I visited a façade contractor who sets heavy glazing, with a forklift on some sites and a telehandler on others. He wants a battery-powered vacuum manipulator that rides on either truck, grips a pane and moves it in seven axes by radio control. We would build 12 a year.

**Work**
- Panes up to 2,000 kg and 60 mm thick, gripped up to 50 mm off centre, on ground up to 3° out of level.
- The gripping face must fit on a pane of 2.2 × 1.6 m.
- Reach, side shift and lift: at least 200 mm each, at 12 mm/s or more.
- Slew 80° and side tilt 15° to either side, tilt from 5° past upright to flat overhead, and endless rotation in the pane's plane, all at 1°/s or more. It must creep for the last millimetres.
- With the pane flat overhead, the gripping face comes down to 1.3 m above the machine's underside. Transport height is 1.8 m at most.
- Own mass is 1,000 kg at most.

**Safety**
- EN 13155. After any one vacuum hose fails, it still holds twice the load.
- A stop or power loss neither moves nor releases the pane. It holds for five minutes, with an audible warning.

**Supply and site**
- 24 V, 15 panes per charge, with about three minutes of powered movement each. It charges from a 230 V socket that takes a CEE 7/7 plug.
- Outdoors, in rain and dust.

**Trucks**
- Forklift tines from 100 × 35 to 160 × 70 mm, set 970 mm between centres.
- Telehandler hooks for a 75 mm round bar. The locking pins enter 35 mm holes, 351 mm below the bar and 39 mm further from the truck, in plates 760 mm over their outsides.

We have cutting, folding, machining, welding, casting finishing, painting and electrical shops. Outside firms supply castings, forgings, gears, mouldings, extrusions, hydraulics and electronics.

# The design

**What the pane does at arm's length**

The pane weighs 19.6 kN. Its centre ends up about 0.7 m in front of the slewing axis, so with the moving parts the tower sees about 15 kN m. That moment, more than the weight, sizes the slides, rings and guides. The 50 mm of off-centre grip adds 1.0 kN m to each turning axis that it reaches.

**The order of the seven axes**

From the truck outward I stack reach, side shift, slew, lift, side tilt, tilt and rotation. Slides above the slewing ring would turn with the pane. The full 250 mm of reach would also add 19.6 × 0.25 = 4.9 kN m to the ring. Below the ring, reach and side shift keep their directions.

The tilt hinge sits inside the open centre of the rotation ring, 161 mm behind the glass. Behind the tilt plate it would be about 211 mm away, and an upright pane 60 mm thick would ask 4.7 kN m instead of 3.7.

**Slides that carry an overhung load**

Both slides run on combined rollers in mast channels 140 mm high, whose tracks are milled to 108.4 mm after welding. The worst pose is full reach and side shift, slewed 45°. With two rollers a side, one front roller takes 19.6 × (0.25 + 0.72 + 0.54) = 30 kN from the pane alone. The machine's own weight takes it past the 31 kN rating.

The reach therefore has two front rollers a side, 166 mm apart, and one behind. The second sits 0.25 mm higher, because the carriage tips within its play. The side shift runs on four rollers.

Each slide has one 35/20 cylinder, which pulls (962 − 314) mm² × 16 MPa = 10.4 kN. On a 3° slope the moving mass asks about 1.5 kN.

**Lifting inside the tower**

Four upright channels guide a welded column on greased bronze liners. At full lift 200 mm of guide is still engaged. The pressure centres are then about 133 mm apart, so 15 kN m gives 113 kN at each. With a friction coefficient of 0.1 that adds 23 kN to 23 kN of weight. Two 45 mm cylinders push 2 × 1,590 mm² × 16 MPa = 51 kN against these 46 kN. A flow divider keeps them in step.

**The head: side tilt and tilt**

The head swings on two 35 mm pins. The front pin carries about 56 kN, so its frame is doubled and has two bushes: 56,000 / (2 × 29.5 × 35) = 27 MPa. The rear pin is pulled up with 33 kN, at 32 MPa in one bush. The two 20 mm beam sides and their lid see about 180 MPa over the front pin, against 345. A doubled load takes that to about 360, so they need about 1.05 times their section modulus.

At 20° of side tilt, with the pane overhead, off centre and on a slope, the cylinder must hold about 3.1 kN m. Its shortest arm is 191 mm, which gives 17.6 kN × 0.191 = 3.4 kN m.

Two 50 mm cylinders tilt the bracket. Their arm is 180 mm with the pane upright, but only 57 mm overhead. There they give 62.8 kN × 0.057 = 3.6 kN m, against 2.7 needed.

**Two toothed rings**

A cylinder cannot slew through 180° without nearing a dead centre, and rotation has no end. Both axes therefore use a toothed ball ring with two worm gearboxes and self-locking 24 V gearmotors.
- **Slew:** 2 × 10 N m × 146 × 0.68 = 2.0 kN m. The slope and the ring's friction ask 1.0.
- **Rotation:** 1.9 kN m, against about 1.1.

The slewing ring's twelve inner M12 screws see about 4 × 15 / (12 × 0.34) = 15 kN each. The rotation ring has six inner bolts, with none in its lower 150°, where the cross bar and drive shelf lie.

**Holding the glass after a hose fails**

A 300 mm pad seals on 292 mm. Twenty pads on four circuits leave fifteen after a failure. Their worst pose is 10° past upright on a 3° slope. There twice the load slides with 39.2 × cos 13° = 38.2 kN and pulls the pane off the pads with 39.2 × sin 13° = 8.8 kN.

At −60 kPa a pad holds 4.0 kN. With a friction of 0.7 on dry glass, fifteen would hold (15 × 4.0 − 8.8) × 0.7 = 36 kN, and with 0.5 on wet glass only 26. The alarm is therefore set at −85 kPa, where a pad holds 5.69 kN and fifteen hold (15 × 5.69 − 8.8) × 0.5 = 38.3 kN on wet glass. Two-stage pumps keep the reserve tanks at −90 kPa.

With two circuits, ten pads would have to do it. Each would need 8.5 kN, and so a seal of about 357 mm, which is wider than the 347 mm spacing on the arms. Each circuit feeds its pads from two diagonally opposite quarters, so that a loss leaves the grip roughly balanced.

**Air, oil and current past the joints**

Four vacuum hoses reach the frame by a rotary union, and no cable crosses that joint. Lines between the tower and what lies below it pass the centre of the slewing ring with slack for 180°. The vacuum hoses and cables slide on the floor of the base in a sleeve.

The vacuum supply is taken off ahead of the main contactor, so a stop leaves the suction on. Check valves, reserve tanks and bistable valves hold it without power, and a separate 9 V cell sounds the buzzer. Load-holding, check and hose-burst valves secure the cylinders.

**How twelve a year are made**

At this number tooling does not pay. Frames are S355 plate, cut by laser or plasma, with sawn sections, welded into units that are bolted or pinned together. Ring seats are faced after welding, since heat distorts them. Paired lugs are reamed or bored first and welded round a mandrel. Pins are turned from 42CrMo4, and bushes and liners are bronze. The cabinet's shell and door are folded from 2 mm sheet. Rings, rollers, gearboxes, motors, cylinders, pumps, pads and the radio are bought.

**Building and servicing it**

The base gets its rollers, reach cylinder and cabinet. The reach carriage runs in from the front, then the side carriage goes between the cross rails. The tower is bolted to the ring, and the column and head are lowered in. The tilt bracket, frame, arms and pads follow. Shim packs take up wear in the guide, sixteen nipples grease it, and two holes in the turntable admit a key to the ring's inner screws.

**Check against the brief**

- **2,000 kg, 50 mm off centre, 3° slope:** missed by the slides, masts and head beam. The drives are sufficient by calculation, though lift and side tilt have only about a tenth in hand at 16 MPa; the relief valve allows 20. The structure is to be tested. The most loaded reach roller is estimated at 26 kN with rigid frames and 36 kN with flexible ones, and the side shift's at 31 to 35. The rating is 31, so the rollers have no margin in the worst pose and may be overloaded there. Both slides need larger rollers and channels, rated above 36 kN and shown to bear the doubled load. A mast's foot reaches about 335 MPa at full lift and full side tilt with every allowance at its worst. That is too near 355 to show a doubled load in that pose. The masts' feet need about 2 × 335 / 355 = 1.9 times their section modulus, and the head beam about 1.05 times its own. The sizes of all these, the room for them between base, carriages and column, and their mass have to be worked out. The model below doesn't have them yet; they, the grip's margin, the head box's clearance and the contractor's answer on mass hold up its release.
- **Gripping face:** met, 1,986 × 1,420 mm on 2,200 × 1,600.
- **Straight travels and speeds:** met, 250 mm each against 200, and 15.7 mm/s against 12 at the slowest, the lift.
- **Angles:** met, slew ±90° (asked: 80), side tilt ±20° (15), tilt −10° to 90° (−5 to 90), rotation endless.
- **Turning speeds:** met, 1.6°/s against 1 at the slowest point of the side tilt.
- **Creep:** to be tested. A proportional inlet meters the oil, but no axis has an encoder and the operator steers by eye.
- **Overhead height:** met, 1,130 mm of 1,300.
- **Transport height:** met, 1,609 mm of 1,800 with the lift down and the frame's long side level.
- **Own mass:** missed, at an estimated 1,140 kg, or about 930 without the pad frame. Stronger slides, masts and beam will add to it: would the contractor accept that, if both trucks' load charts allow it at full reach?
- **Twice the load after a hose failure:** to be tested. At −85 kPa wet glass holds 38.3 kN by calculation, against 38.2. That leaves nothing in hand, even before the twist of a grip 50 mm off centre; the 0.5 on wet glass, pads, pumps and charge are to be tested at that. The grip needs more margin before release: a tilt stop at 5° past upright gives 39.9 kN against 38.9, and larger pads give more. On sites above about 500 m the air may be too thin for −90 kPa, and the pumps then run without a stop. Above about 900 m it may be too thin even for −85; the alarm then keeps sounding, and a pane of 2,000 kg must not be lifted.
- **Stop, power loss, five-minute hold, warning and EN 13155:** provided for, to be tested once the structure is strengthened.
- **24 V and charging:** met, by two 12 V batteries in series and a 230 V charger with a CEE 7/7 plug.
- **15 panes per charge:** to be tested. 45 minutes at 50 A is 38 Ah, plus about 15 for pumps and controls, from 75 Ah. Lead batteries give less than that at 50 A; their maker's curve must show 53 Ah, or larger ones are needed.
- **Rain and dust:** to be tested. The cabinet has vents behind the receiver, and air comes in by the cable hole in its floor. Both need dust filters, which the model lacks.
- **Tines and telehandler hitch:** met. The pockets are 170 × 80 mm inside, 970 mm apart. The hitch's bar is 75 mm, its 35 mm holes lie 351 mm below and 39 mm further out, and its plates measure 760 mm overall. One M16 × 70 clamp screw secures each tine from 40 to 50 mm thick, with no heel pin. On a 35 mm tine its head would meet the lock nut before it clamped, and on tines of 55 mm or more its head would touch the ground. Two M16 × 80 for the thinner tines, two M16 × 60 for those over 50 and up to 60 mm, and two M16 × 50 for the thicker therefore come with the machine. So must a 10 mm chain of grade 80 with a shortening hook, which isn't drawn yet; it holds the machine if the screws work loose. It is drawn tight round the hitch tube and the truck's fork carriage. Braking at half of gravity asks (1,140 + 2,000) × 9.81 / 2 = 15.4 kN of its 30.9.

The head box clears the masts by less than 4 mm with the lift down. That is to be checked on the first machine; before release the weld tolerances must be shown to fit, or the box made narrower.

design.py (build123d, millimetres) builds the pieces and their assembly, and ends with product, the parts list, where each made piece names the folder of its shop programs. Its other words: bodies: what moves as one, the first standing still; joins: how the copies of a body hold; joints: a tree, each at 0 in the pose drawn; stops: copies that meet at the end of a range; loops: pins that close a linkage; couples: gears, screws, belts and cables; cables: drawn only; order: each copy with the way it comes from, and how far; show: about six seconds of the product at work; stands: false if it is held, hung or bolted down; mounted: what a wall, door or bench holds; carries: the load of its use; yearly: how many are made in a year; spec: the ratings, loads, sizes and flows of such a product; drives: what moves each axis; tools: tool points with their payload. Part 1 of 6:

FILE: design.py
"""Seven-axis vacuum glass manipulator for a forklift or telehandler: 2,000 kg, 20 pads on four circuits, 24 V."""
import math
from collections import defaultdict
from functools import cache

from build123d import *


STROKE = 250  # reach, side shift and lift
REACH_OUT, SHIFT, LIFT_UP = 248, -90, 178
SLEW, SLEW_LIMIT = -61, 90
ROLL, ROLL_LIMIT = -20, 20  # side tilt
TILT, TILT_RANGE = 32.5, (-10, 90)  # 0: pane upright, 90: pane overhead
SPIN = 4
SLEW_X = 282  # slewing axis behind the front of the base, reach drawn in
PIVOT_Z = 1064  # side-tilt axis
HINGE_X, HINGE_Z = -476, 83  # tilt axis, from the side-tilt axis above the slewing axis
HINGE_V, HINGE_W = 70, 39  # tilt axis, above the centre of the frame and behind its back face

CLEAR = {3: 3.4, 4: 4.5, 5: 5.5, 6: 6.6, 8: 9, 10: 11, 12: 13.5, 16: 17.5}
PLAY, PRESS, STUD_PRESS = 0.06, 0.06, 0.04  # on the diameter of a pin, a bronze bush, a steel stud
WELD_PLAY = 0.25  # on a pin whose seats are bored first, and then welded round a mandrel
LEAD = 0.8  # lead-in chamfer
SLIP = 0.2  # on a hole round a piece that is welded in

# ---------------------------------------------------------------- base
# Outlines run counter-clockwise; (x, y, r) is an arc about that point, hollow if r is negative.
BASE_Y, CHEEK_T, BASE_L, FLOOR_T = 368, 12, 975, 5
HITCH, HITCH_D, HITCH_WALL = (1165, 674), 75, 8  # for the hooks of a telehandler
LOCK, LOCK_D = (1126, 323), 35
COLLAR_D, COLLAR_T = 92, 5
CHEEK = [(0, 0), (1021, 0), (1160, 260), (1180, 365), (1251, 510, -112), (*HITCH, 60), (986, 728), (625, 194), (0, 194)]
DRAINS, DRAIN_D = [(x, y) for x in (60, 940) for y in (-270, 270)], 20  # the floor is the tray on which the harness slides
VACUUM_Y, CABLES_Y, FLOOR_LINE_Z = (220, 206, 192, 178), (84, 97, 113, 130, 145), 30  # where hoses and cables lie on it
VACUUM_D, CABLES_D = 8, (9, 9, 12, 8, 8)
FLOOR_CLAMP, FLOOR_CLAMP_X, FLOOR_CLAMP_SCREWS = (24, 56, 230, 40), 800, (66, 162)  # wide, from y, to y, high
WALL_T, WALL_X, WALL_TOP, CAP_T = 12, (12, 746), 176, 6  # wall, caps, lid, floor and cheek close a torsion box
REAR_T, LEDGE_X = 6, (963, 1019)
REAR_GUSSET = [(168, 0), (BASE_Y, 0), (BASE_Y, 332), (356, 332), (168, 11)]
SHELF_X, SHELF_Z, SHELF_T, SHELF_R, SHELF_LIP = (674, 997), 266, 5, 8, 34
HOSE_HOLE, CABLE_HOLE = (851, 316, 70, 40), (793, 123, 30, 110)  # x, y and size, through the shelf
GROMMET = (1.5, 3, 2)  # wall, lip, and the lip's thickness
POCKET_X, POCKET_Z, POCKET_L, POCKET = 560, 95, 900, (180, 90, 5)  # takes tines of ISO 2328 from 100 x 35 to 160 x 70
FLANGE = (920, 180, 15)
FLANGE_WINDOWS, FLANGE_WINDOW = (-268, 0, 268), (230, 66)  # behind the tube
POCKET_BOLTS = [(x, z) for x in (-437, -250, 0, 250, 437) for z in (-71, 71)]
GUSSET_X, GUSSET_T = (-402, -134, 134, 402), 10
POCKET_GUSSET, POCKET_FOOT = [(0, 0), (143, 0), (143, 11), (0, 43)], [(0, 0), (166, 0), (166, 25), (0, 43)]
CLAMP_PAD = (60, 120, 12)  # for the screw that secures the tine; it butts on the flange and the rear foot
CLAMP_X, CLAMP_OFFSET = GUSSET_X[-1] - (GUSSET_T + CLAMP_PAD[0]) / 2, (POCKET[0] - CLAMP_PAD[1]) / 2  # near the heel, under the middle of the tine
CLAMP_SCREW, TINE_T = 70, 50  # M16 x 70 clamps tines from 40 to 50; M16 x 80 is for thinner ones, M16 x 60 for up to 60, M16 x 50 for thicker

# ---------------------------------------------------------------- slides
RAIL = (140, 55, 16)  # mast channel; one wall thickness all round and no root radii
RAIL_TRACK = 108.4
ROLLER_D, ROLLER_PLATE, ROLLER_W, ROLLER_GAP = 107.7, (160, 100, 15), 33, 45  # gap: flange plate to the rail's web
ROLLER_BOLTS = [(a, b) for a in (-65, 65) for b in (-30, 30)]
DECK_Z, DECK_T, DECK_Y = 200, 15, 386  # reach plate
DECK = [(-16, DECK_Y), (587, DECK_Y), (595, 361), (862, 336)]
DECK_WINDOWS = [(248, 0, 310, 400), (710, 0, 170, 340)]
REACH_RAIL_X, REACH_RAIL_L, REACH_RAIL_Y = 5, 940, 240
REACH_ROLLERS = [(94, 0), (260, 0.25), (660, 0)]  # x, and rise: two share the load in front, the second set higher as the carriage tips in its play
STRIP_T, STRIP_W, STRIP_FROM, STRIP_TO = 10, 116, 128, 855
STRIP_BOLTS = [(x, y) for x in (162, 324, 369, 733, 785, 837) for y in (-43, 43)]
STRIP_Y = 263
CROSS_RAIL_X, CROSS_RAIL_L = 253, 768  # web from the slewing axis
FOOT_T = 10
FOOT = [(-43, 84), (50, 84), (50, 252), (94, 252), (94, 384), (-43, 384)]
FOOT_BOLTS = [(-24, 151), (-24, 278), (-24, 358), (76, 280), (76, 364)]
RAIL_RIB, RAIL_RIB_Y, RIB_T = [(-38, 0), (0, 0), (0, 112), (-9, 112), (-38, 9)], (106, 232, 320), 10
PIN_D, PIN_HEAD, EYE_W, BOSS = 20, (28, 4), 24, (40, 18)
POST_D, POST_Y, EAR_Y, LEDGE_PIN_X = 40, 334, 281, 935
POST_GUSSET = [(0, 0), (70, 0), (70, 9), (13, 34), (13, 86), (4, 95), (0, 95)]  # under the cylinder; a slewing motor comes close to it
CLIP_WIRE, CLIP_END = 3.6, 10
CARRIAGE_Z, CARRIAGE_T, CARRIAGE_BORE = 368, DECK_T, 260
CARRIAGE = [(-218, -280), (-29, -280), (0, -EAR_Y, 25), (34, -263), (34, -222), (119, -222), (119, -340), (218, -340)]  # and turned by 180
WEB_T, WEB_L, WEB_H, SIDE_ROLLER_Y = 15, 556, 123, 196
GEAR_PLATE_T = 12
GEAR_PLATE = [(54, -314, 25), (195, -340), (195, -284), (125, -284), (125, -222), (62, -222), (56, -195), (29, -195)]
GEAR_PLATE_BOLTS, GEAR_PLATE_TOE = [(x, -320) for x in (133, 157, 181)], (42, -208)  # the toe's bolt
GUARD, GUARD_T, GUARD_FOOT, GUARD_SCREWS = (82, 50, 42), 2, 22, (-16, 16)  # wide, high, deep
FLAG, FLAG_AT = (25, 20, 48), (184, 244)
JUNCTION, JUNCTION_AT = (56, 30, 38), (-218, 348)
RAIL_Z = DECK_Z - STRIP_T - RAIL[0] / 2
CROSS_RAIL_Z = DECK_Z + DECK_T + FOOT_T + RAIL[0] / 2
WALL_Y = REACH_RAIL_Y + RAIL[2] + ROLLER_GAP + ROLLER_PLATE[2]
WEB_X = CROSS_RAIL_X - RAIL[2] - ROLLER_GAP - ROLLER_PLATE[2]

# ---------------------------------------------------------------- toothed rings and their drives
MODULE, PINION_TEETH, SLEW_TEETH, SPIN_TEETH, BACKLASH = 3, 17, 166, 155, 0.25
RING_BORE, RING_BALL = 290, 14
PILOT, SEAT_MARGIN = 2, 2  # a ring's seat is faced this deep after welding, which leaves a pilot in the ring's bore
SLEW_RACE, SLEW_H, SLEW_STEP, SLEW_INNER_R, SLEW_OUTER_R = 400, 38, 7, 170, 227
SLEW_SEAT = 28  # under the heads of the inner ring's screws
SLEW_INNER_BOLTS = range(15, 360, 30)
SLEW_OUTER_BOLTS = [quarter + a for quarter in range(0, 360, 90) for a in (-24, -12, 0, 12, 24)]
SPIN_RACE, SPIN_H, SPIN_INNER_R, SPIN_OUTER_R = 372, 22, 165, 207
SPIN_INNER_BOLTS, SPIN_OUTER_BOLTS = (-15, 15, 37, 143, 165, 195), range(15, 360, 30)
SLEW_PINION_ANGLE, SPIN_PINION_ANGLE = -74, 19
PINION_W, PINION_HUB, PINION_LIFT = 26, (42, 18), 14
SHAFT_D, KEY_W, KEY_TOP = 25, 8, 15.8  # DIN 6885 key 8 x 7
GEARBOX_D, GEARBOX_W, GEARBOX_BOLT_R, WORM_OFFSET, WORM_RATIO = 96, 70, 37.5, 50, 15
WORM_D, WORM_HOUSING_D, WORM_BACK, INPUT_X, INPUT_FLANGE, INPUT_BOLT_R = 20, 48, 50, 90, (90, 8), 37.5
MOTOR_SHAFT_D, MOTOR_CAN, MOTOR_OFFSET, MOTOR_Z, MOTOR_H = 12, (61, 43, 143), 45, 52, 80  # can: diameter, from, to
MOTOR_LEAN = {-1: 0, 1: 32}  # of the two rotation motors
MOTOR_SPIGOT, SPIGOT_PLAY = (60, 44, 2.5), 0.04  # outside, bore, high: centres the motor on the worm
SUPPRESSOR, SUPPRESSOR_SCREWS, SUPPRESSOR_GRIP = (38, 44, 8), [(30, -16), (30, 16)], 4  # its inside
SUPPRESSOR_Z = MOTOR_H - SUPPRESSOR[2]

# ---------------------------------------------------------------- inner column
COLUMN_Y, COLUMN_T, COLUMN_X, COLUMN_Z = 100, 12, 190, (636, 663, 890)
LINER_SINK, LINER_THREAD = 13.2, (5, 11)
GUIDE, LINER, LINER_SCREWS, MAST_PLAY = (35, 40), (20, 250, 6), (-70, 0, 70), 0.4  # bars with bronze liners on three faces
LINER_SHIM, LINER_GREASE, GREASE_POCKET = 2, (-110, -30, 30, 110), 10  # shims are taken out or added until each guide has its play
A_FRAME_X, A_FRAME_T, DOUBLER_D = 165, 20, 64  # doublers: on both sides of the front frame and inside the rear one
REAR_A_FRAME = [(-COLUMN_Y, COLUMN_Z[1]), (COLUMN_Y, COLUMN_Z[1]), (COLUMN_Y, COLUMN_Z[2]), (0, PIVOT_Z, 36), (-COLUMN_Y, COLUMN_Z[2])]
FRONT_A_FRAME = [*REAR_A_FRAME[:3], (42, 1006), (0, PIVOT_Z, 32), (-42, 1006), REAR_A_FRAME[-1]]
REAR_WINDOW, FRONT_WINDOW = [(15, 870), (72, 870), (32, 983), (15, 983)], [(11, 870), (69, 870), (25, 972), (11, 972)]
A_FRAME_HATCH = [(-74, 688), (74, 688), (74, 717), (54, 747), (-54, 747), (-74, 717)]
HOSE_CLAMP, HOSE_CLAMP_Z, HOSE_CLAMP_SCREWS, HOSE_CLAMP_HOLES = (86, 20, 24), 762, (-35, 35), (-14, 14)  # its body
LUG_T, WIDE_EYE = 12, 60
LIFT_X, LIFT_Y, LIFT_FOOT_Z, LIFT_TOP_Z = -60, 155, 484, 1036
COLUMN_OUT = COLUMN_Y + COLUMN_T
LIFT_LUG = [(COLUMN_OUT, 773), (125, 773), (141, 980), (LIFT_Y, LIFT_TOP_Z, 28), (COLUMN_Y, 990), (COLUMN_Y, COLUMN_Z[2]), (COLUMN_OUT, COLUMN_Z[2])]
ROLL_X, ROLL_FOOT, ROLL_EYE = 53, (137, 663), (-196, -121)  # side-tilt cylinder: on the column, on the head
ROLL_FOOT_LUG = [(COLUMN_OUT, 640), (*ROLL_FOOT, 26), (134, 851), (COLUMN_OUT, 868)]
ROLL_NOTCH, ROLL_SLOT_TOP, NOTCH_R = (74, 797), 765, 24

# ---------------------------------------------------------------- tower
SPACER_RING, TURNTABLE = (526, 364, 15), (578, 230, 12)  # outside, bore, thick
SPACER_HOLD = [(a, b) for a in (-135, 135) for b in (-135, 135)]  # holes that hold it on the mill
KEY_HOLE_D = 20  # for the key that tightens the inner ring's screws
CARRIAGE_TOP = CARRIAGE_Z + CARRIAGE_T
RING_Z = CARRIAGE_TOP - PILOT
TABLE_Z = RING_Z + SLEW_STEP + SLEW_H + SPACER_RING[2] - PILOT
TOWER_Z = TABLE_Z + TURNTABLE[2]
MAST, MAST_H, MAST_X, MAST_Y = (80, 40, 15), 457, 163, 172  # the four masts are welded round a gauge
LINED = LINER_SHIM + LINER[2] + MAST_PLAY / 2
MAST_TRACK, MAST_WEB = GUIDE[0] + 2 * LINED, MAST_Y - COLUMN_OUT - GUIDE[1] - LINED  # milled and left bare
BRACE_T = 10
FRONT_BRACE = [(-222, 0), (-99, 0), (-99, 118), (-132, 233), (-222, 233)]
REAR_BRACE = [(0, 0), (76, 0), (76, 38), (119, 38), (119, 0), (159, 0), (159, 236), (112, 236), (0, 125)]
TOWER_RIB, TOWER_RIB_X = [(0, 0), (31, 0), (31, 129), (7, 230), (0, 230)], (-179, 151)
TIE, TIE_X, TIE_Z = (296, 50, 10), MAST_X + MAST[0] / 2, 661
PIPE_CLAMP, PIPE_CLAMP_Y, PIPE_CLAMP_SCREWS = (44, 40, 14), 20, [(a, b) for a in (-15, 15) for b in (-13, 13)]
FOOT_LUG = [(-34, TOWER_Z - LIFT_FOOT_Z), (34, TOWER_Z - LIFT_FOOT_Z), (0, 0, 24)]
PACK_X, PACK_Z, PACK_BLOCK, PACK_Y = 291, 575, (128, 28, 134), 53
PACK_SHELF, PACK_SHELF_T, PACK_BOLTS = (246, 358, 6, 196), 8, (296, 336)
PACK_RIB, PACK_RIB_Y = [(246, 0), (267, 0), (353, 37), (353, 49), (246, 49)], (17, 106)
TANK, PACK_MOTOR = (123, 290), (120, 146)  # diameter, length
VALVE_PLATE, VALVE_PLATE_T = [(-224, 514), (162, 514), (162, 577), (106, 577), (67, 716), (-22, 716), (-45, 696), (-224, 696)], 6  # under the tilt cylinder's sweep
VALVE_AT, VALVE_PITCH, VALVE_BODY, VALVE_COIL = (28, 612), 32, (62, 56), (29, 47)
VALVE_ENDS, VALVE_SCREWS = (16, 30), [(0, -88), (0, 95)]  # end plate below, inlet section above
TERMINAL_BOX, TERMINAL_AT, TERMINAL_LID, TERMINAL_GLANDS = (110, 170, 60), (-151, 614), 14, (-34, 0, 34)
DIVIDER, DIVIDER_Z, DIVIDER_BOLTS = (70, 105, 54), 771, [(-18, -40), (-18, 40)]
UNION_PITCH, UNION_ROW = 24, 19  # unions of ISO 8434-1, size 6L, have nuts of 14 across flats
UNION_BLOCK, UNION_BLOCK_AT = (5 * UNION_PITCH + 4, 18, 56), (42, 250)  # where the valves' pipes meet their hoses
CONDUIT_D, CONDUIT_CLIPS, CONDUIT_CLIP_R, CLIP_WALL = 14, (102, 60), 278, 2.4
SENSOR_ANGLES, SENSOR_R = (-41, 147), 276

# ---------------------------------------------------------------- head
PIVOT_D, PIVOT_BUSH, PIVOT_BOSS, PIVOT_SCREW = 35, (42, 54, 3), (58, 36), 27
PIVOT_BUSH_L, PIVOT_LOCK = 30, (8.5, 9)  # the boss's screw enters a hole in the pin
# Each pin is in double shear between a boss and an inner wall. The front hub locates the head; the rear one floats
FRONT_BOSS_X, FRONT_WALL_X = A_FRAME_X + 2 * A_FRAME_T + PIVOT_BUSH[2] + 0.5, A_FRAME_X - A_FRAME_T - PIVOT_BUSH[2] - 0.5
REAR_BOSS_X, REAR_WALL_X = A_FRAME_X + A_FRAME_T + PIVOT_BUSH[2] + 2.5, A_FRAME_X - A_FRAME_T - 2
BEAM_Y, BEAM_T, BEAM_TOP, BEAM_BOTTOM, BEAM_LID_T, BEAM_LID_X = 60, 20, 50, -34, 12, -415
BOX_X, BOX_Y, BOX_TOP, BOX_BOTTOM, BOX_T, BOX_END_T = (-4, 206), 113, 65, -62, 8, 15
BEAM_END = REAR_WALL_X - BOX_END_T  # the beam runs on inside the box
BEAM_SIDE = [(-459, BEAM_BOTTOM), (-386, BEAM_BOTTOM), (-342, -73), (-250, -73), (-218, BEAM_BOTTOM - 30, -30), (BEAM_END, BEAM_BOTTOM),
             (BEAM_END, BEAM_TOP), (BEAM_LID_X, BEAM_TOP + 25, -25), (HINGE_X, HINGE_Z, 35), (-498, 22)]
HOSE_BAR_D, HOSE_BARS, BEAM_CLIP_AT = 16, [(-321, -54), (-265, -54)], (-300, 26)  # the vacuum hoses slide between two bars across the beam
TEE_BLOCK, TEE_X, TEE_GALLERIES, TEE_SCREWS = (46, 40, 26), BEAM_END + BOX_END_T / 2, (-14, 14), (-12, 12)  # under the box's inner wall
OUTRIGGER, OUTRIGGER_Z, TILT_Y, STUD_D, STUD_DEPTH, STUD_COLLAR = (60, 40), -24, 246, 25, 45, (30, 5)
TILT_EYE, BALL_D, BALL_RACE_D, BALL_W = (58, 18), 35.5, 42, 20  # spherical plain bearing GE 25 of ISO 12240-1
OUTRIGGER_GUSSET, OUTRIGGER_RIB = [(0, 0), (38, 0), (38, 9), (0, 106)], [(0, 0), (101, 0), (9, 54), (0, 54)]
ROLL_LUG = [(-BOX_Y, OUTRIGGER_Z - OUTRIGGER[1] / 2), (-185, OUTRIGGER_Z - OUTRIGGER[1] / 2), (*ROLL_EYE, 27), (-BOX_Y, BOX_BOTTOM)]
HINGE_D, HINGE_BUSH, HINGE_HEAD, HINGE_SCREW_R, HINGE_LUG_U = 30, (36, 46, 2.5), (58, 6), 23, 84
HINGE_SHIM = (42, 1)  # DIN 988, chosen for 0.5 of end play
NIPPLE_THREAD, GREASE_WAY, GREASE_OUT = (6, 8), 5, 4

# ---------------------------------------------------------------- tilt bracket and frame: u along the frame, v across it, w to the back
HUB_DISC, COVER_RING, TILT_PLATE = (510, RING_BORE, 10), (444, 378, 10), (380, 284, 15)
TILT_PLATE_W, SINK_D = 45, 18.5
SPIN_SEAT_W = TILT_PLATE_W + PILOT
TILT_PLATE_HOLD = [(side * u, v) for side in (-1, 1) for u, v in ((118, 50), (122, -158))]  # hold it on the mill
LUG_SEAT = (4, 122)  # from v to v, in the tilt plate
LUG_RELIEF = (30, 110, 5)  # from v to v, and deep: no seam runs here, so that welding leaves the lug's bore round
HINGE_LUG = [(HINGE_W, HINGE_V, 29), (48, 34), (48, LUG_SEAT[0]), (68, LUG_SEAT[0]), (78, 34), (78, 100), (66, 140), (60, 140), (60, LUG_SEAT[1]),
             (48, LUG_SEAT[1]), (48, 99)]
BAR, BAR_V = (40, 50), -106
DRIVE_SHELF, DRIVE_SHELF_V, DRIVE_BOLTS = (274, 90, 10), -179, [(u, 114) for u in (-112, -45, 45, 112)]
SHELF_RIB, SHELF_RIB_U = [(0, 0), (84, 0), (84, 9), (BAR[0], 38), (0, 38)], (-78, 78)
HOLDER_W, HOLDER_T, HOLDER_H = 70, 8, 130
HOLDER_RIB = [(0, 0), (0, -90), (11, -90), (76, -9), (76, 0)]
UNION_D, ROTOR_D, UNION_W, UNION_SCREW_R = 70, 80, (-50, -28, 54), 18
UNION_PORTS, ROTOR_PORTS, HOSE_TAIL = [(u, v) for u in (-20, 20) for v in (-14, 14)], [22.5 + 45 * k for k in range(8)], (12, 20)
TORQUE_ARM, TORQUE_ARM_T = [(-16, -124), (16, -124), (9, -24), (0, UNION_SCREW_R, 9), (-9, -24)], 4
DOWEL, DOWEL_DEPTH, TORQUE_SLOT = (8, 24), 16, (20, 9)  # the arm's slot floats on the dowel, so that the union follows the ring's axis
TUBE_DEPTH, BEAM_TUBE, RAIL_TUBE, TIE_TUBE, SLOT, BEAM_SLOT = 60, (40, 4), (30, 2.5), (60, 30, 3), 15, 25  # tubes: wide, wall
END_U, ARM_V, BEAM_V, CROSS_U, TIE_U = 843, 560, 158, 226, 510
END_L, ARM_L, CAP_PLATE_T, SPACER_U, SPACER_V = 1190, 780, 4, 549, 202
END_STRAP, STRAP_V, STRAP_LAND = (140, 80, 5), 206, 8  # on the pads' side, ties both tubes of an end bar to both tubes of a beam
ARM_PLATE, ARM_BOLTS = (130, 82, 6), (-24, 24)
ARM_GAP, ARM_SHIM = 1.5, (54, 74)  # a packer opens an arm's fork; a shim fills the gap before the bolts are drawn up
FLAT_T, BRIDGE_W, PAD_LUG, LUG_PAD_V, INNER_PAD_U = 10, 66, 62, 296, 168
HUB_SLEEVE, TIE_SLEEVE = (16, 2.5), (20, 3)  # tube and wall, round the bolts that cross a hollow section
PAD_D, PAD_BACK_D, PAD_H, PAD_BUFFER, PAD_PORT = 300, 276, 28, (22, 10), (69, -69)
PAD_SCREWS = [(a, b) for a in (-28, 28) for b in (-78, 78)]
CARRIER_T, PAD_SPACER, CLAMP_DISC = 12, (56, 12), (80, 5)
END_PADS, ARM_PADS = (-350, 0, 350), (170, 517)
CORNER_PAD, CORNER_END_PADS = 700, (-350, -35, 280)  # the upper right pad is slid out to its corner
MANIFOLD, MANIFOLD_U, GALLERY, GALLERY_D, GALLERY_LOW = (55, 30, 330), 241, 14, 14.5, 3
MANIFOLD_PORTS = [(1, 123), (-1, 168), (1, 213), (-1, 258), (1, 297)]  # gallery, and the place along it
MANIFOLD_FEEDS, MANIFOLD_SCREWS = [(-1, 34), (1, 69)], (20, 317)
PORT_D, PORT_THREAD, COUPLING_H, ELBOW_H = 10, 8, 80, 15  # M10 x 1
ELBOW_TAIL = 24
TWIN = 2 * RAIL_TUBE[0] + SLOT
BEAM_OUT = BEAM_V + 2 * BEAM_TUBE[0] + BEAM_SLOT
BEAM_TUBES_V = (BEAM_V + BEAM_TUBE[0] / 2, BEAM_OUT - BEAM_TUBE[0] / 2)
FRAME_BOLTS = [(su * u, sv * v) for u, v in zip((162, 25), BEAM_TUBES_V) for su in (-1, 1) for sv in (-1, 1)]
PAD_W = -TUBE_DEPTH - PAD_SPACER[1] - CARRIER_T - PAD_BUFFER[1]
BAR_W = TILT_PLATE_W + TILT_PLATE[2] + BAR[0] / 2

# ---------------------------------------------------------------- cylinders, 200 bar: bore, outside, rod, closed length, stroke, bottom port, gland, skirt
# The skirt lengthens a piston behind its seal and is fluted for the oil: fully out, a swinging rod is still guided over two bores
SLIDE_CYLINDER = (35, 45, 20, POST_Y + EAR_Y - STROKE / 2, STROKE, 45, 60, 0)
LIFT_CYLINDER = (45, 55, 25, LIFT_TOP_Z - LIFT_UP - LIFT_FOOT_Z, STROKE, 39, 35, 0)
ROLL_CYLINDER = (45, 55, 25, 351, 160, 88, 42, 35)
TILT_CYLINDER = (50, 58, 25, 460, 250, 70, 63, 24)
PISTON = 14
SLIDE_PORTS, LIFT_PORTS, ROLL_PORTS, TILT_PORTS = ((size[5], size[5] + PISTON + size[4])  # at the two ends of the seal's travel
                                                   for size in (SLIDE_CYLINDER, LIFT_CYLINDER, ROLL_CYLINDER, TILT_CYLINDER))
LIFT_BOSS = (20, 38)  # diameter, and its face from the axis
ROLL_VALVE, TILT_VALVE, VALVE_OUT = (80, 140), (45, 153), 49  # load-holding valves on the barrels: from, to, and their face from the axis
PIN_WASHER, PIN_SCREW = (32, 3), (8, 16)

# ---------------------------------------------------------------- cabinet: y across it, z up, from its centre
CABINET, CABINET_Y, SHEET_T = (600, 600, 226), -43, 2
CABINET_X, CABINET_Z = SHELF_X[1], SHELF_Z + CABINET[1] / 2  # back
CABINET_SCREWS = [(x, y) for x in (-190, -40) for y in (-286, 286)]  # x from the back
DOOR_FRAME_T, DOORWAY, DOOR_DEPTH, SEAL_T, SEAL_FREE = 3, (556, 556), 20, 4, 6  # the door squeezes its foam seal by a third
GAUGES, GAUGE_Z, GAUGE, GAUGE_SCREW_R = (-171, -49, 73, 195), 175, (85, 63), 37.5  # bezel, case
LAMP_Z, LAMP_SPREAD = 255, 26
BUZZER_AT, SWITCH_AT, METER_AT, POWER_LAMP_AT, BUTTON_AT = (140, 94), (16, 94), (-116, 94), (4, 45), (-123, 45)
DOOR_LOCKS, HINGES_Z = [(-249, -202), (-249, 202)], (-224, 267)
HANDLE_Y, HANDLE, HANDLE_X = 280, (22, 192, 54), -112  # tube, span, high
BEACON_Y, BEACON_X, BEACON_BASE = 131, -132, (85, 25)
GLAND_AT, LEAD_CLIP_AT = (-31, 269), (-110, 196)  # x from the back, z
WALL_EARTH, DOOR_EARTH = (-185, 110), (230, 20)  # studs
VENT, VENTS = (120, 5), [(0, z) for z in (200, 215, 230)]  # behind the receiver; air comes in by the cable hole
PLAN_POCKET, PLAN_POCKET_AT = (286, 200, 14), (-91, -78)  # its body
PLAN_POCKET_SCREWS = [(a, b) for a in (-133, 133) for b in (-90, 90)]
TERMINAL_RAIL, TERMINAL_RAIL_AT, TERMINAL_RAIL_SCREWS = (170, 20, 20), (-125, 177), [(a, 0) for a in (-75, 0, 75)]  # its body
BULKHEADS = [(x, 260) for x in (-179, -150, -121, -92)]
FILTERS, FILTER_SCREWS = [(x, z) for z in (208, 25) for x in (-193, -103)], (-12, 12)
PLUGS, PLUG = [(208, -94), (269, -94)], (43, 82, 100)  # size 6B
PLUG_BUSH = (20, 25)  # diameter, and its place above the housing's middle: higher than the batteries
BATTERY, BATTERY_AT, BATTERY_POLE = (260, 168, 211), (-96, 140), (-60, 100)
BATTERY_BAR, BATTERY_TRAY = (490, 30, 5), (178, 552, 3)
PANEL, PANEL_Z, PANEL_SCREWS = (546, 326, 6), 110, [(y, z) for y in (-254, 254) for z in (-152, 152)]
EAR, EAR_T = 9, 4
CLINCH, STANDOFF = (6.4, 0.9, 8.7, 2), (7.1, 10)  # M5: shank, its length, body, its height; outside, length
PANEL_UNITS = {  # size, and places on the panel
    "Vacuum pump": ((150, 56, 120), [(-180, -108), (-14, -108)]), "Charger": ((110, 56, 90), [(130, -108)]),
    "Control terminals": ((84, 66, 45), [(229, -108)]), "Circuit valve": ((48, 56, 80), [(y, 0) for y in (-236, -172, -108, -44)]),
    "Contactor": ((52, 56, 70), [(20, 0)]), "Fuse box": ((64, 56, 45), [(92, 0)]), "Motor controller": ((46, 56, 110), [(166, 0), (230, 0)])}
RESERVE, RESERVES = (84, 150), [(y, 106) for y in (-208, -116, -24, 68)]
BOARD, BOARD_AT, BOARD_STANDOFF = (150, 96, 1.6), (192, 96), 10
BOARD_HOLES = [(a, b) for a in (-70, 70) for b in (-43, 43)]
PLUG_ROW, PLUG_PITCH = 41, 2.5  # along the board's upper edge
CIRCUIT_PLUGS, LAMP_PLUG = [(-60, 6), (-39, 7), (-16, 8), (9, 9)], (37, 10)  # pin 1, and poles: no two are alike, so that no lead fits another's socket
RECEIVER, RECEIVER_AT = (236, 302, 50, 22), (-49, 712)  # wide, high, case, lid
RECEIVER_FEET = [(a, b) for a in (-134, 134) for b in (-125, 125)]
RECEIVER_STAND, BRACKET_T, BRACKET_Z, BRACKET_SCREWS = 33, 8, (829, 868), [(-319, 848), (233, 848)]
BRACKET_LEG, BRACKET_BOLT = (42, 208, 10), (1011, 687)
RECEIVER_LAMP_AT, MAINS_PLUG_AT = (-93, 11), (847, -368, 565)

# ================================================================ sketches and features that many pieces share

ON_TOP = (Align.CENTER, Align.CENTER, Align.MIN)
BELOW = (Align.CENTER, Align.CENTER, Align.MAX)
ONE = [(0, 0)]


def polar(radius, angle):
    return radius * math.cos(math.radians(angle)), radius * math.sin(math.radians(angle))


def circle_of(radius, angles):
    return [polar(radius, a) for a in angles]


def outline(nodes):
    """A sketch bounded by straight lines that run tangent onto the arcs among its nodes."""
    nodes, lines, edges = [(*n, 0)[:3] for n in nodes], [], []
    for (x0, y0, r0), (x1, y1, r1) in zip(nodes, nodes[1:] + nodes[:1]):
        heading = math.atan2(y1 - y0, x1 - x0) - math.asin((r1 - r0) / math.hypot(x1 - x0, y1 - y0))
        right = Vector(math.sin(heading), -math.cos(heading))
        lines.append((Vector(x0, y0) + right * r0, Vector(x1, y1) + right * r1))
    for node, before, after in zip(nodes, lines[-1:] + lines, lines):
        if node[2]:
            edges.append(Edge.make_tangent_arc(before[1], before[1] - before[0], after[0]))
        edges.append(Edge.make_line(*after))
    face = Face(Wire(edges))
    return Sketch([face if face.normal_at().Z > 0 else -face])


def mirrored(nodes):
    return [(-n[0], *n[1:]) for n in reversed(nodes)]


def holes(points, d, plane=Plane.XY):
    with Locations(plane), Locations(*points):
        Cylinder(d / 2, 2000, mode=Mode.SUBTRACT)


def bores(points, d, depth, plane=Plane.XY):
    """Blind holes, against the plane's normal."""
    with Locations(plane), Locations(*points):
        Cylinder(d / 2, depth, align=BELOW, mode=Mode.SUBTRACT)


def seat_hole(d, depth, plane):
    """A blind hole with the drill's point, for a stud or pin that goes in by depth, against the plane's normal."""
    turned([(0, -depth - 2 - 0.3 * d), (d / 2, -depth - 2), (d / 2, 0), (0, 0)], plane, Mode.SUBTRACT)


def rounds(points, d, height, plane=Plane.XY):
    with Locations(plane), Locations(*points):
        Cylinder(d / 2, height, align=ON_TOP)


def window(x, y, length, width, radius=10):
    with BuildSketch() as opening:
        with Locations((x, y)):
            RectangleRounded(length, width, radius)
    extrude(opening.sketch, 100, both=True, mode=Mode.SUBTRACT)


def turned(profile, plane=Plane.XY, mode=Mode.ADD):
    """Revolves (radius, z) points about the plane's normal."""
    revolve(plane.location * Plane.XZ.location * outline(profile), Axis(plane.origin, plane.z_dir), mode=mode)


def hexagon(across_flats, z, height):
    extrude(Pos(0, 0, z) * outline(circle_of(across_flats / math.sqrt(3), range(0, 360, 60))), height)


def hollow_section(w, h, wall):
    with BuildSketch() as section:
        RectangleRounded(w, h, 1.5 * wall)
        RectangleRounded(w - 2 * wall, h - 2 * wall, 0.5 * wall, mode=Mode.SUBTRACT)
    return section.sketch


def channel_section(w, h, track, web):
    return outline([(-w / 2, 0), (w / 2, 0), (w / 2, h), (track / 2, h), (track / 2, web), (-track / 2, web), (-track / 2, h), (-w / 2, h)])


def ring_seat(inner_d, outer_d, z):
    """Faces an annulus from z up by the pilot's height."""
    turned([(inner_d / 2, z), (outer_d / 2, z), (outer_d / 2, z + PILOT), (inner_d / 2, z + PILOT)], mode=Mode.SUBTRACT)


def flange(angle, reach, width, height, t, radius, down=False):
    """Bends a flange up from a base on z = 0. reach: to its outer face, in the direction of angle; height: outside."""
    x, outer = reach - radius - t, radius + t
    with BuildSketch(Plane.XZ) as section:
        with Locations((x, outer)):
            Circle(outer)
            Circle(radius, mode=Mode.SUBTRACT)
            Rectangle(outer, outer, align=(Align.MIN, Align.MAX), mode=Mode.INTERSECT)
        with Locations((reach, outer)):
            Rectangle(t, height - outer, align=(Align.MAX, Align.MIN))
    over = Pos(0, 0, t) * Rot(180, 0, 0) if down else Pos()
    extrude(Rot(0, 0, angle) * over * section.sketch, width / 2, both=True)


def gear_section(teeth):
    """Involute teeth of 20 degrees, the first on +x."""
    pitch, pressure = MODULE * teeth / 2, math.radians(20)
    base, root, tip = pitch * math.cos(pressure), pitch - 1.25 * MODULE, pitch + MODULE
    involute = lambda a: math.tan(a) - a
    half = lambda r: math.degrees((math.pi * MODULE - BACKLASH) / 4 / pitch + involute(pressure) - involute(math.acos(min(base / r, 1))))
    radii = [root, pitch, tip] if base < root else [base, (base + pitch) / 2, pitch, (pitch + tip) / 2, tip]
    edges, step = [], 360 / teeth
    for k in range(teeth):
        at = lambda r, side: Vector(*polar(r, k * step + side * half(r)))
        for side in (-1, 1):
            edges += [Edge.make_three_point_arc(*(at(r, side) for r in radii[i:i + 3])) for i in range(0, len(radii) - 1, 2)]
            if base > root:
                edges.append(Edge.make_line(at(root, side), at(base, side)))
        edges += [Edge.make_line(at(tip, -1), at(tip, 1)), Edge.make_line(at(root, 1), polar(root, (k + 1) * step - half(root)))]
    return Face(Wire(edges))


def pinion_distance(teeth):
    return MODULE * (teeth + PINION_TEETH) / 2


GEARBOX_BOLTS = circle_of(GEARBOX_BOLT_R, range(45, 360, 90))
INPUT_BOLTS = range(0, 360, 90)
SLEW_PINION = polar(pinion_distance(SLEW_TEETH), SLEW_PINION_ANGLE)
SPIN_PINION = polar(pinion_distance(SPIN_TEETH), SPIN_PINION_ANGLE - 90)
GUARD_Y = SLEW_PINION[1] - GUARD[0] / 2
REACH_PIN_X = LEDGE_PIN_X - SLIDE_CYLINDER[3]
PILOT_PLAY = 0.1
CARRIAGE_SEAT = (RING_BORE - PILOT_PLAY, SLEW_RACE + 2 * SEAT_MARGIN)  # from the pilot's diameter outward
SPACER_SEAT = (SLEW_RACE - PILOT_PLAY, SPACER_RING[0] + 2 * SEAT_MARGIN)
TILT_SEAT = (RING_BORE - PILOT_PLAY, TILT_PLATE[0] + SEAT_MARGIN)

# ================================================================ base


@cache
def make_cheek():
    with BuildPart() as cheek:
        extrude(outline(CHEEK), CHEEK_T)
        holes([HITCH], HITCH_D + SLIP)
        holes([LOCK], LOCK_D)
        holes([(POCKET_X + x, POCKET_Z + z) for x, z in POCKET_BOLTS], 12)
        holes([BRACKET_BOLT], 10)
    return cheek.part


@cache
def make_floor_plate():
    with BuildPart() as floor:
        Box(BASE_L, 2 * BASE_Y, FLOOR_T, align=(Align.MIN, Align.CENTER, Align.MIN))
        holes(DRAINS, DRAIN_D)
        holes([(FLOOR_CLAMP_X, y) for y in FLOOR_CLAMP_SCREWS], 6)
    return floor.part


@cache
def make_floor_clamp():
    """Takes the pull off the moving hoses and cables; its two halves are one piece"""
    wide, start, end, high = FLOOR_CLAMP
    with BuildPart() as clamp:
        with Locations((0, start)):
            Box(wide, end - start, high, align=(Align.CENTER, Align.MIN, Align.MIN))
        for y, d in [*zip(CABLES_Y, CABLES_D), *((y, VACUUM_D) for y in VACUUM_Y)]:
            holes([(y, FLOOR_LINE_Z - FLOOR_T)], d + SLIP, Plane.YZ)
        holes([(0, y) for y in FLOOR_CLAMP_SCREWS], CLEAR[6])
    return clamp.part


@cache
def make_roller_wall():
    with BuildPart() as wall:
        extrude(outline([(WALL_X[0], FLOOR_T), (WALL_X[1], FLOOR_T), (WALL_X[1], WALL_TOP), (WALL_X[0], WALL_TOP)]), WALL_T)
        holes([(x + a, RAIL_Z + rise + b) for x, rise in REACH_ROLLERS for a, b in ROLLER_BOLTS], 12)
    return wall.part


@cache
def make_wall_cap():
    with BuildPart() as cap:
        Box(BASE_Y - WALL_Y, WALL_TOP - FLOOR_T, CAP_T, align=(Align.MAX, Align.MIN, Align.MIN))
    return cap.part


@cache
def make_wall_lid():
    with BuildPart() as lid:
        Box(WALL_X[1] - WALL_X[0] + 2 * CAP_T, BASE_Y - WALL_Y, CAP_T, align=ON_TOP)
    return lid.part


@cache
def make_rear_plate():
    with BuildPart() as rear:
        Box(2 * BASE_Y, DECK_Z, REAR_T, align=(Align.CENTER, Align.MIN, Align.MIN))
    return rear.part


@cache
def make_rear_ledge():
    """Its tongue takes the reach cylinder."""
    front, back = LEDGE_X
    with BuildPart() as ledge:
        extrude(outline([(front, -BASE_Y), (back, -BASE_Y), (back, BASE_Y), (front, BASE_Y), (front, 40), (LEDGE_PIN_X, 0, 28), (front, -40)]), DECK_T)
        holes([(LEDGE_PIN_X, 0)], PIN_D + 0.5)
    return ledge.part


@cache
def make_rear_gusset():
    with BuildPart() as gusset:
        extrude(outline(REAR_GUSSET), REAR_T)
    return gusset.part


@cache
def make_cabinet_shelf():
    front, back = SHELF_X
    with BuildPart() as shelf:
        with Locations((back, 0)):
            Box(back - front - SHELF_R - SHELF_T, 2 * BASE_Y, SHELF_T, align=(Align.MAX, Align.CENTER, Align.MIN))
        flange(180, -front, 2 * BASE_Y, SHELF_LIP, SHELF_T, SHELF_R, down=True)
        window(*HOSE_HOLE)
        window(*CABLE_HOLE)
        holes([(LEDGE_PIN_X, 0)], PIN_HEAD[0] + 4)  # the way in for the reach cylinder's pin
        holes([(CABINET_X + x, CABINET_Y + y) for x, y in CABINET_SCREWS], 5)
        holes([(CABINET_X + BATTERY_AT[0], CABINET_Y)], CLEAR[8])
    return shelf.part


@cache
def make_hitch_tube():
    with BuildPart() as tube:
        rounds(ONE, HITCH_D, 2 * (BASE_Y + CHEEK_T + 2 * COLLAR_T))
        holes(ONE, HITCH_D - 2 * HITCH_WALL)
    return tube.part


@cache
def make_hitch_collar():
    with BuildPart() as collar:
        rounds(ONE, COLLAR_D, COLLAR_T)
        holes(ONE, HITCH_D + SLIP)
    return collar.part


@cache
def make_fork_pocket():
    with BuildPart() as pocket:
        extrude(hollow_section(*POCKET), POCKET_L)
        bores([(0, POCKET_L / 2 + CLAMP_X)], CLEAR[16], POCKET[1] / 2, Plane.XZ.offset(POCKET[1] / 2))
    return pocket.part


@cache
def make_pocket_flange():
    with BuildPart() as plate:
        Box(*FLANGE, align=ON_TOP)
        holes(POCKET_BOLTS, CLEAR[12])
        for x in FLANGE_WINDOWS:
            window(x, 0, *FLANGE_WINDOW, 25)
    return plate.part


@cache
def make_pocket_gusset():
    with BuildPart() as gusset:
        extrude(outline(POCKET_GUSSET), GUSSET_T)
    return gusset.part


@cache
def make_pocket_foot():
    with BuildPart() as foot:
        extrude(outline(POCKET_FOOT), GUSSET_T)
    return foot.part


@cache
def make_clamp_pad():
    with BuildPart() as pad:
        Box(*CLAMP_PAD, align=ON_TOP)
        holes([(0, -CLAMP_OFFSET)], 16)
    return pad.part


@cache
def make_rail_roller():
    """Combined radial and axial roller on its flange plate, the axial one set by an eccentric; its rollers turn, but are one piece with it"""
    radius, top = ROLLER_D / 2, ROLLER_PLATE[2] + ROLLER_GAP - 0.2
    with BuildPart() as roller:
        Box(*ROLLER_PLATE, align=ON_TOP)
        turned([(0, 0), (30, 0), (30, top - ROLLER_W), (radius, top - ROLLER_W), (radius, top - 4), (radius - 2, top - 2), (20, top - 2), (20, top), (0, top)])
        holes(ROLLER_BOLTS, CLEAR[12])
    return roller.part


# ================================================================ slides


@cache
def make_reach_plate():
    with BuildPart() as deck:
        extrude(outline([(x, -y) for x, y in DECK] + DECK[::-1]), DECK_T)
        for opening in DECK_WINDOWS:
            window(*opening)
        holes([(x, side * (STRIP_Y + y)) for x, y in STRIP_BOLTS for side in (-1, 1)], CLEAR[10])
        holes([(SLEW_X + end * (CROSS_RAIL_X - x), side * y) for x, y in FOOT_BOLTS for end in (-1, 1) for side in (-1, 1)], 12)
        holes([(REACH_PIN_X, 0), (SLEW_X, POST_Y)], PIN_D + 0.5)
    return deck.part


@cache
def make_reach_rail():
    with BuildPart() as rail:
        extrude(channel_section(*RAIL[:2], RAIL_TRACK, RAIL[2]), REACH_RAIL_L)
    return rail.part


@cache
def make_rail_strip():
    half = [(REACH_RAIL_X, 22), (STRIP_FROM - 22, 22), (STRIP_FROM, STRIP_W / 2), (STRIP_TO, STRIP_W / 2)]
    with BuildPart() as strip:
        extrude(outline([(x, -y) for x, y in half] + half[::-1]), STRIP_T)
        holes(STRIP_BOLTS, 10)
    return strip.part


@cache
def make_cross_rail():
    with BuildPart() as rail:
        extrude(channel_section(*RAIL[:2], RAIL_TRACK, RAIL[2]), CROSS_RAIL_L)
    return rail.part


@cache
def make_rail_foot():
    with BuildPart() as foot:
        extrude(outline(FOOT), FOOT_T)
        holes(FOOT_BOLTS, CLEAR[12])
    return foot.part


@cache
def make_rail_rib():
    with BuildPart() as rib:
        extrude(outline(RAIL_RIB), RIB_T)
    return rib.part


def pin_end(d, z):
    return [(d / 2, z - LEAD), (d / 2 - LEAD, z), (0, z)]


DROP_GRIP = DECK_T + BOSS[1] + EYE_W
POST_H = CARRIAGE_Z - BOSS[1] - EYE_W - DECK_Z - DECK_T
CLIP_HOLE = 4
POST_SEAT, POST_SCREW_Z = DROP_GRIP + CLIP_END - EYE_W, POST_H - 12


@cache
def make_cylinder_post():
    """A drop pin stands in it."""
    with BuildPart() as post:
        turned([(0, 2 - DECK_T), (PIN_D / 2, 2 - DECK_T), (PIN_D / 2, 0), (POST_D / 2, 0), *pin_end(POST_D, POST_H)])
        seat_hole(PIN_D, POST_SEAT, Plane.XY.offset(POST_H))
        bores([(0, POST_SCREW_Z)], 6, POST_D / 2, Plane.YZ.offset(POST_D / 2))
    return post.part


@cache
def make_post_gusset():
    with BuildPart() as gusset:
        extrude(outline(POST_GUSSET), RIB_T)
    return gusset.part


@cache
def make_pin_boss():
    with BuildPart() as boss:
        rounds(ONE, BOSS[0], BOSS[1])
        holes(ONE, PIN_D)
        bores([(0, BOSS[1] / 2)], 6, BOSS[0] / 2, Plane.YZ.offset(BOSS[0] / 2))
    return boss.part


def headed(d):
    """The head of a pin, which bears on z = 0."""
    across, high = PIN_HEAD
    return [(0, -high), (across / 2 - LEAD, -high), (across / 2, LEAD - high), (across / 2, 0), (d / 2, 0)]


@cache
def make_drop_pin():
    with BuildPart() as pin:
        turned([*headed(PIN_D - PLAY), *pin_end(PIN_D - PLAY, DROP_GRIP + CLIP_END)])
        holes([(0, DROP_GRIP + CLIP_HOLE / 2 + 0.2)], CLIP_HOLE, Plane.YZ)
    return pin.part


@cache
def make_spring_clip():
    """R-clip: the straight leg lies on x, the other springs round the pin."""
    hug = (PIN_D + CLIP_WIRE) / 2
    with BuildPart() as clip:
        with BuildLine():
            Line((18, 0), (-42, 0))
            ThreePointArc((-42, 0), (-53, 11), (-42, 22))
            FilletPolyline((-42, 22), (-34, 22), (-18, 3.5), (0, hug + 0.9), (18, 4.5), radius=5)
        with BuildSketch(Plane.YZ.offset(18)):
            Circle(CLIP_WIRE / 2)
        sweep()
    return clip.part


@cache
def make_carriage_plate():
    with BuildPart() as plate:
        extrude(outline(CARRIAGE + [(-n[0], -n[1], *n[2:]) for n in CARRIAGE]), CARRIAGE_T)
        holes(ONE, CARRIAGE_BORE)
        holes(circle_of(SLEW_INNER_R, SLEW_INNER_BOLTS), 12)
        holes([(side * x, side * y) for x, y in GEAR_PLATE_BOLTS for side in (-1, 1)], CLEAR[10])
        holes([GEAR_PLATE_TOE, (-GEAR_PLATE_TOE[0], -GEAR_PLATE_TOE[1])], 10)
        holes([FLAG_AT], CLEAR[8])
        holes([(0, -EAR_Y)], PIN_D + 0.5)
        ring_seat(*CARRIAGE_SEAT, CARRIAGE_T - PILOT)
    return plate.part


def ear_holes(size, at=(0, 0), across=False):
    """The two screws of a housing: above and below it, or at its sides."""
    return [(at[0] + across * way * (size[0] / 2 + EAR), at[1] + (not across) * way * (size[1] / 2 + EAR)) for way in (-1, 1)]

@cache
def make_carriage_web():
    with BuildPart() as web:
        with Locations((0, CARRIAGE_Z)):
            Box(WEB_L, WEB_H, WEB_T, align=(Align.CENTER, Align.MAX, Align.MIN))
        holes([(side * SIDE_ROLLER_Y + a, CROSS_RAIL_Z + b) for side in (-1, 1) for a, b in ROLLER_BOLTS], 12)
        holes(ear_holes(JUNCTION, JUNCTION_AT, True), 5)
    return web.part


@cache
def make_gear_plate():
    """The play of its four bolts sets the backlash."""
    x, y = SLEW_PINION
    with BuildPart() as plate:
        extrude(outline(GEAR_PLATE), GEAR_PLATE_T)
        holes([SLEW_PINION], SHAFT_D + 8)
        holes([(x + a, y + b) for a, b in circle_of(GEARBOX_BOLT_R, (SLEW_PINION_ANGLE + k for k in range(45, 360, 90)))], CLEAR[6])
        holes(GEAR_PLATE_BOLTS, 10)
        holes([GEAR_PLATE_TOE], CLEAR[10])
        holes([(x + a, GUARD_Y - GUARD_FOOT + 8) for a in GUARD_SCREWS], 5)
    return plate.part


@cache
def make_pinion_guard():
    wide, high, deep = GUARD
    zone = 2 * GUARD_T
    with BuildPart() as guard:
        Box(wide - 2 * zone, high - 2 * zone, GUARD_T, align=ON_TOP)
        for angle in (0, 180):
            flange(angle, wide / 2, high - 2 * zone - 4, deep, GUARD_T, GUARD_T)
        flange(-90, high / 2, wide - 2 * zone - 8, GUARD_FOOT + GUARD_T, GUARD_T, GUARD_T, down=True)
        bores([(a, 8 - GUARD_FOOT) for a in GUARD_SCREWS], CLEAR[5], GUARD_T, Plane.XZ.offset(high / 2))
    return guard.part


@cache
def make_switch_flag():
    with BuildPart() as flag:
        Box(*FLAG, align=ON_TOP)
        bores(ONE, 8, 17, -Plane.XY)
    return flag.part


# ================================================================ rings and drives


def raceway(d, z):
    """The line along which the two rings of a four-point bearing meet."""
    return [(d / 2, z - RING_BALL / 2), (d / 2 + RING_BALL / 2, z), (d / 2, z + RING_BALL / 2)]


@cache
def make_slew_ring_inner():
    with BuildPart() as ring:
        turned([(RING_BORE / 2, 0), (SLEW_RACE / 2 - 0.05, 0), *raceway(SLEW_RACE - 0.1, (SLEW_H + SLEW_STEP) / 2), (SLEW_RACE / 2 - 0.05, SLEW_H),
                (RING_BORE / 2, SLEW_H)])
        holes(circle_of(SLEW_INNER_R, SLEW_INNER_BOLTS), CLEAR[12])
        bores(circle_of(SLEW_INNER_R, SLEW_INNER_BOLTS), 20, SLEW_H - SLEW_SEAT, Plane.XY.offset(SLEW_H))
    return ring.part


@cache
def make_slew_ring_outer():
    top = SLEW_STEP + SLEW_H
    with BuildPart() as ring:
        extrude(Pos(0, 0, SLEW_STEP) * gear_section(SLEW_TEETH), SLEW_H, (0, 0, 1))
        turned([(0, 0), (SLEW_RACE / 2, 0), *raceway(SLEW_RACE, top / 2), (SLEW_RACE / 2, top), (0, top)], mode=Mode.SUBTRACT)
        holes(circle_of(SLEW_OUTER_R, SLEW_OUTER_BOLTS), 12)
    return ring.part


SPIN_RACE_W = HUB_DISC[2] + SPIN_H / 2 + 1.5


@cache
def make_rotation_ring_inner():
    low = HUB_DISC[2] + 3
    with BuildPart() as ring:
        turned([(RING_BORE / 2, low), (SPIN_RACE / 2 - 0.05, low), *raceway(SPIN_RACE - 0.1, SPIN_RACE_W), (SPIN_RACE / 2 - 0.05, SPIN_SEAT_W),
                (RING_BORE / 2, SPIN_SEAT_W)])
        holes(circle_of(SPIN_INNER_R, SPIN_INNER_BOLTS), 12)
    return ring.part


@cache
def make_rotation_ring_outer():
    with BuildPart() as ring:
        extrude(Pos(0, 0, HUB_DISC[2]) * gear_section(SPIN_TEETH), SPIN_H, (0, 0, 1))
        turned([(0, 0), (SPIN_RACE / 2, 0), *raceway(SPIN_RACE, SPIN_RACE_W), (SPIN_RACE / 2, TILT_PLATE_W), (0, TILT_PLATE_W)], mode=Mode.SUBTRACT)
        holes(circle_of(SPIN_OUTER_R, SPIN_OUTER_BOLTS), CLEAR[8])
    return ring.part


@cache
def make_pinion():
    hub_d, hub_h = PINION_HUB
    with BuildPart() as pinion:
        rounds(ONE, hub_d, hub_h)
        extrude(Pos(0, 0, hub_h) * gear_section(PINION_TEETH), PINION_W, (0, 0, 1))
        holes(ONE, SHAFT_D)
        Box(KEY_TOP, KEY_W, hub_h + PINION_W, align=(Align.MIN, Align.CENTER, Align.MIN), mode=Mode.SUBTRACT)
        bores([(0, hub_h / 2)], 6, hub_d / 2, Plane.XZ.offset(hub_d / 2))
    return pinion.part


WORM_PLANE = Plane(origin=(0, -WORM_OFFSET, 0), x_dir=(0, 0, -1), z_dir=(1, 0, 0))
WHEEL_R = WORM_OFFSET - WORM_D / 2 - 1


@cache
def make_gearbox_case():
    """Worm gearbox of size 50, with a mounting face on each side."""
    half, r, neck = GEARBOX_W / 2, GEARBOX_D / 2, WORM_HOUSING_D / 2
    ribs = [p for z in (-21, -7, 7, 21) for p in ((r - 3, z - 2), (r, z - 2), (r, z + 2), (r - 3, z + 2))]
    with BuildPart() as case:
        turned([(0, -half), (r - 4, -half), (r - 3, 4 - half), *ribs, (r - 3, half - 4), (r - 4, half), (0, half)])
        turned([(0, 2 - WORM_BACK), (neck - 5, 2 - WORM_BACK), (neck - 5, -WORM_BACK), (neck, -WORM_BACK), (neck, INPUT_X - INPUT_FLANGE[1]),
                (INPUT_FLANGE[0] / 2, INPUT_X - INPUT_FLANGE[1]), (INPUT_FLANGE[0] / 2, INPUT_X), (0, INPUT_X)], WORM_PLANE)
        Cylinder(WHEEL_R + 1, 20.2, mode=Mode.SUBTRACT)
        holes(ONE, SHAFT_D + PLAY)
        turned([(0, -36), (WORM_D / 2 + 0.05, -36), (WORM_D / 2 + 0.05, 45), (WORM_D / 2 + 4, 45), (WORM_D / 2 + 4, 55.2), (WORM_D / 2 + 0.05, 55.2),
                (WORM_D / 2 + 0.05, INPUT_X), (0, INPUT_X)], WORM_PLANE, Mode.SUBTRACT)
        for face in (Plane.XY, -Plane.XY):
            bores(GEARBOX_BOLTS, 6, 16, face.offset(half))
        bores(circle_of(INPUT_BOLT_R, INPUT_BOLTS), CLEAR[5], INPUT_FLANGE[1], WORM_PLANE.offset(INPUT_X))
        bores(ONE, MOTOR_SPIGOT[0], MOTOR_SPIGOT[2] + 0.5, WORM_PLANE.offset(INPUT_X))
    return case.part


@cache
def make_gearbox_shaft():
    """Output shaft with its bronze wheel and key."""
    start = GEARBOX_W / 2 + PINION_LIFT
    end, r = start + PINION_HUB[1] + PINION_W, (SHAFT_D - 0.02) / 2
    with BuildPart() as shaft:
        turned([(0, 2 - GEARBOX_W / 2), (r, 2 - GEARBOX_W / 2), (r, -10), (WHEEL_R, -10), (WHEEL_R, 10), (r, 10), *pin_end(2 * r, end)])
        with Locations((0, 0, start + 2)):
            Box(KEY_TOP - 0.3, KEY_W - 0.02, end - start - 4, align=(Align.MIN, Align.CENTER, Align.MIN))
    return shaft.part


def d_shaft(d, z, length, mode):
    with BuildSketch(Plane.XY.offset(z)) as section:
        Circle(d / 2)
        with Locations((d / 2 - 1, 0)):
            Rectangle(d, d, align=(Align.MIN, Align.CENTER), mode=Mode.SUBTRACT)
    extrude(section.sketch, length, mode=mode)


@cache
def make_gearbox_worm():
    r = WORM_D / 2
    with BuildPart() as worm:
        turned([(0, -35), (r, -35), (r, 45.1), (r + 3.9, 45.1), (r + 3.9, 55.1), (r, 55.1), (r, INPUT_X - 1), (0, INPUT_X - 1)])
        d_shaft(MOTOR_SHAFT_D, INPUT_X - 22, 22, Mode.SUBTRACT)
    return worm.part


@cache
def make_gearbox_cover():
    with BuildPart() as cover:
        turned([(0, 0), (GEARBOX_BOLT_R + 5, 0), (GEARBOX_BOLT_R + 5, 3), (28, 3), (26, 8), (0, 8)])
        rounds(GEARBOX_BOLTS, 9, 6)
    return cover.part


@cache
def make_gearbox_cap():
    with BuildPart() as cap:
        rounds(ONE, WORM_HOUSING_D - 10, 2)
    return cap.part


@cache
def make_gearmotor_case():
    """Wiper-type gearmotor: flange with its spigot, wheel housing, and the can at its side."""
    d, start, end = MOTOR_CAN
    spigot, recess, high = (MOTOR_SPIGOT[0] - SPIGOT_PLAY) / 2, MOTOR_SPIGOT[1] / 2, MOTOR_SPIGOT[2]
    can = Plane(origin=(MOTOR_OFFSET, 0, MOTOR_Z), x_dir=(1, 0, 0), z_dir=(0, 1, 0))
    with BuildPart() as motor:
        turned([(0, 0), (45, 0), (45, 10), (28, 10), (28, 31), (47, 31), (47, 67), (40, SUPPRESSOR_Z), (16, SUPPRESSOR_Z), (13, 78), (0, 78)])
        turned([(recess, -high), (spigot - 0.5, -high), (spigot, 0.5 - high), (spigot, 0), (recess, 0)])
        turned([(0, -30), (12, -30), (15, start - 10), (d / 2 + 1, start - 6), (d / 2 + 1, start), (d / 2, start), (d / 2, end - 14), (d / 2 - 5, end - 9),
                (10, end - 9), (8, end), (0, end)], can)
        turned([(0, 0), (MOTOR_SHAFT_D / 2 + 0.05, 0), (MOTOR_SHAFT_D / 2 + 0.05, 36), (26, 36), (26, 50.2), (0, 50.2)], mode=Mode.SUBTRACT)
        bores(circle_of(INPUT_BOLT_R, [a + lean for a in INPUT_BOLTS for lean in MOTOR_LEAN.values()]), 5, 10, -Plane.XY)
        bores(SUPPRESSOR_SCREWS, 3, 6, Plane.XY.offset(SUPPRESSOR_Z))
    return motor.part


@cache
def make_motor_suppressor():
    """A choke in each lead and a capacitor from each brush to the can, in a steel cap that its screws bond to the motor."""
    high = SUPPRESSOR[2]
    with BuildPart() as cap:
        Box(*SUPPRESSOR, align=(Align.MIN, Align.CENTER, Align.MIN))
        bores(ONE, 33, high - 1.5, -Plane.XY)
        holes(SUPPRESSOR_SCREWS, CLEAR[3])
        bores(SUPPRESSOR_SCREWS, 6.5, high - SUPPRESSOR_GRIP, Plane.XY.offset(high))
    return cap.part
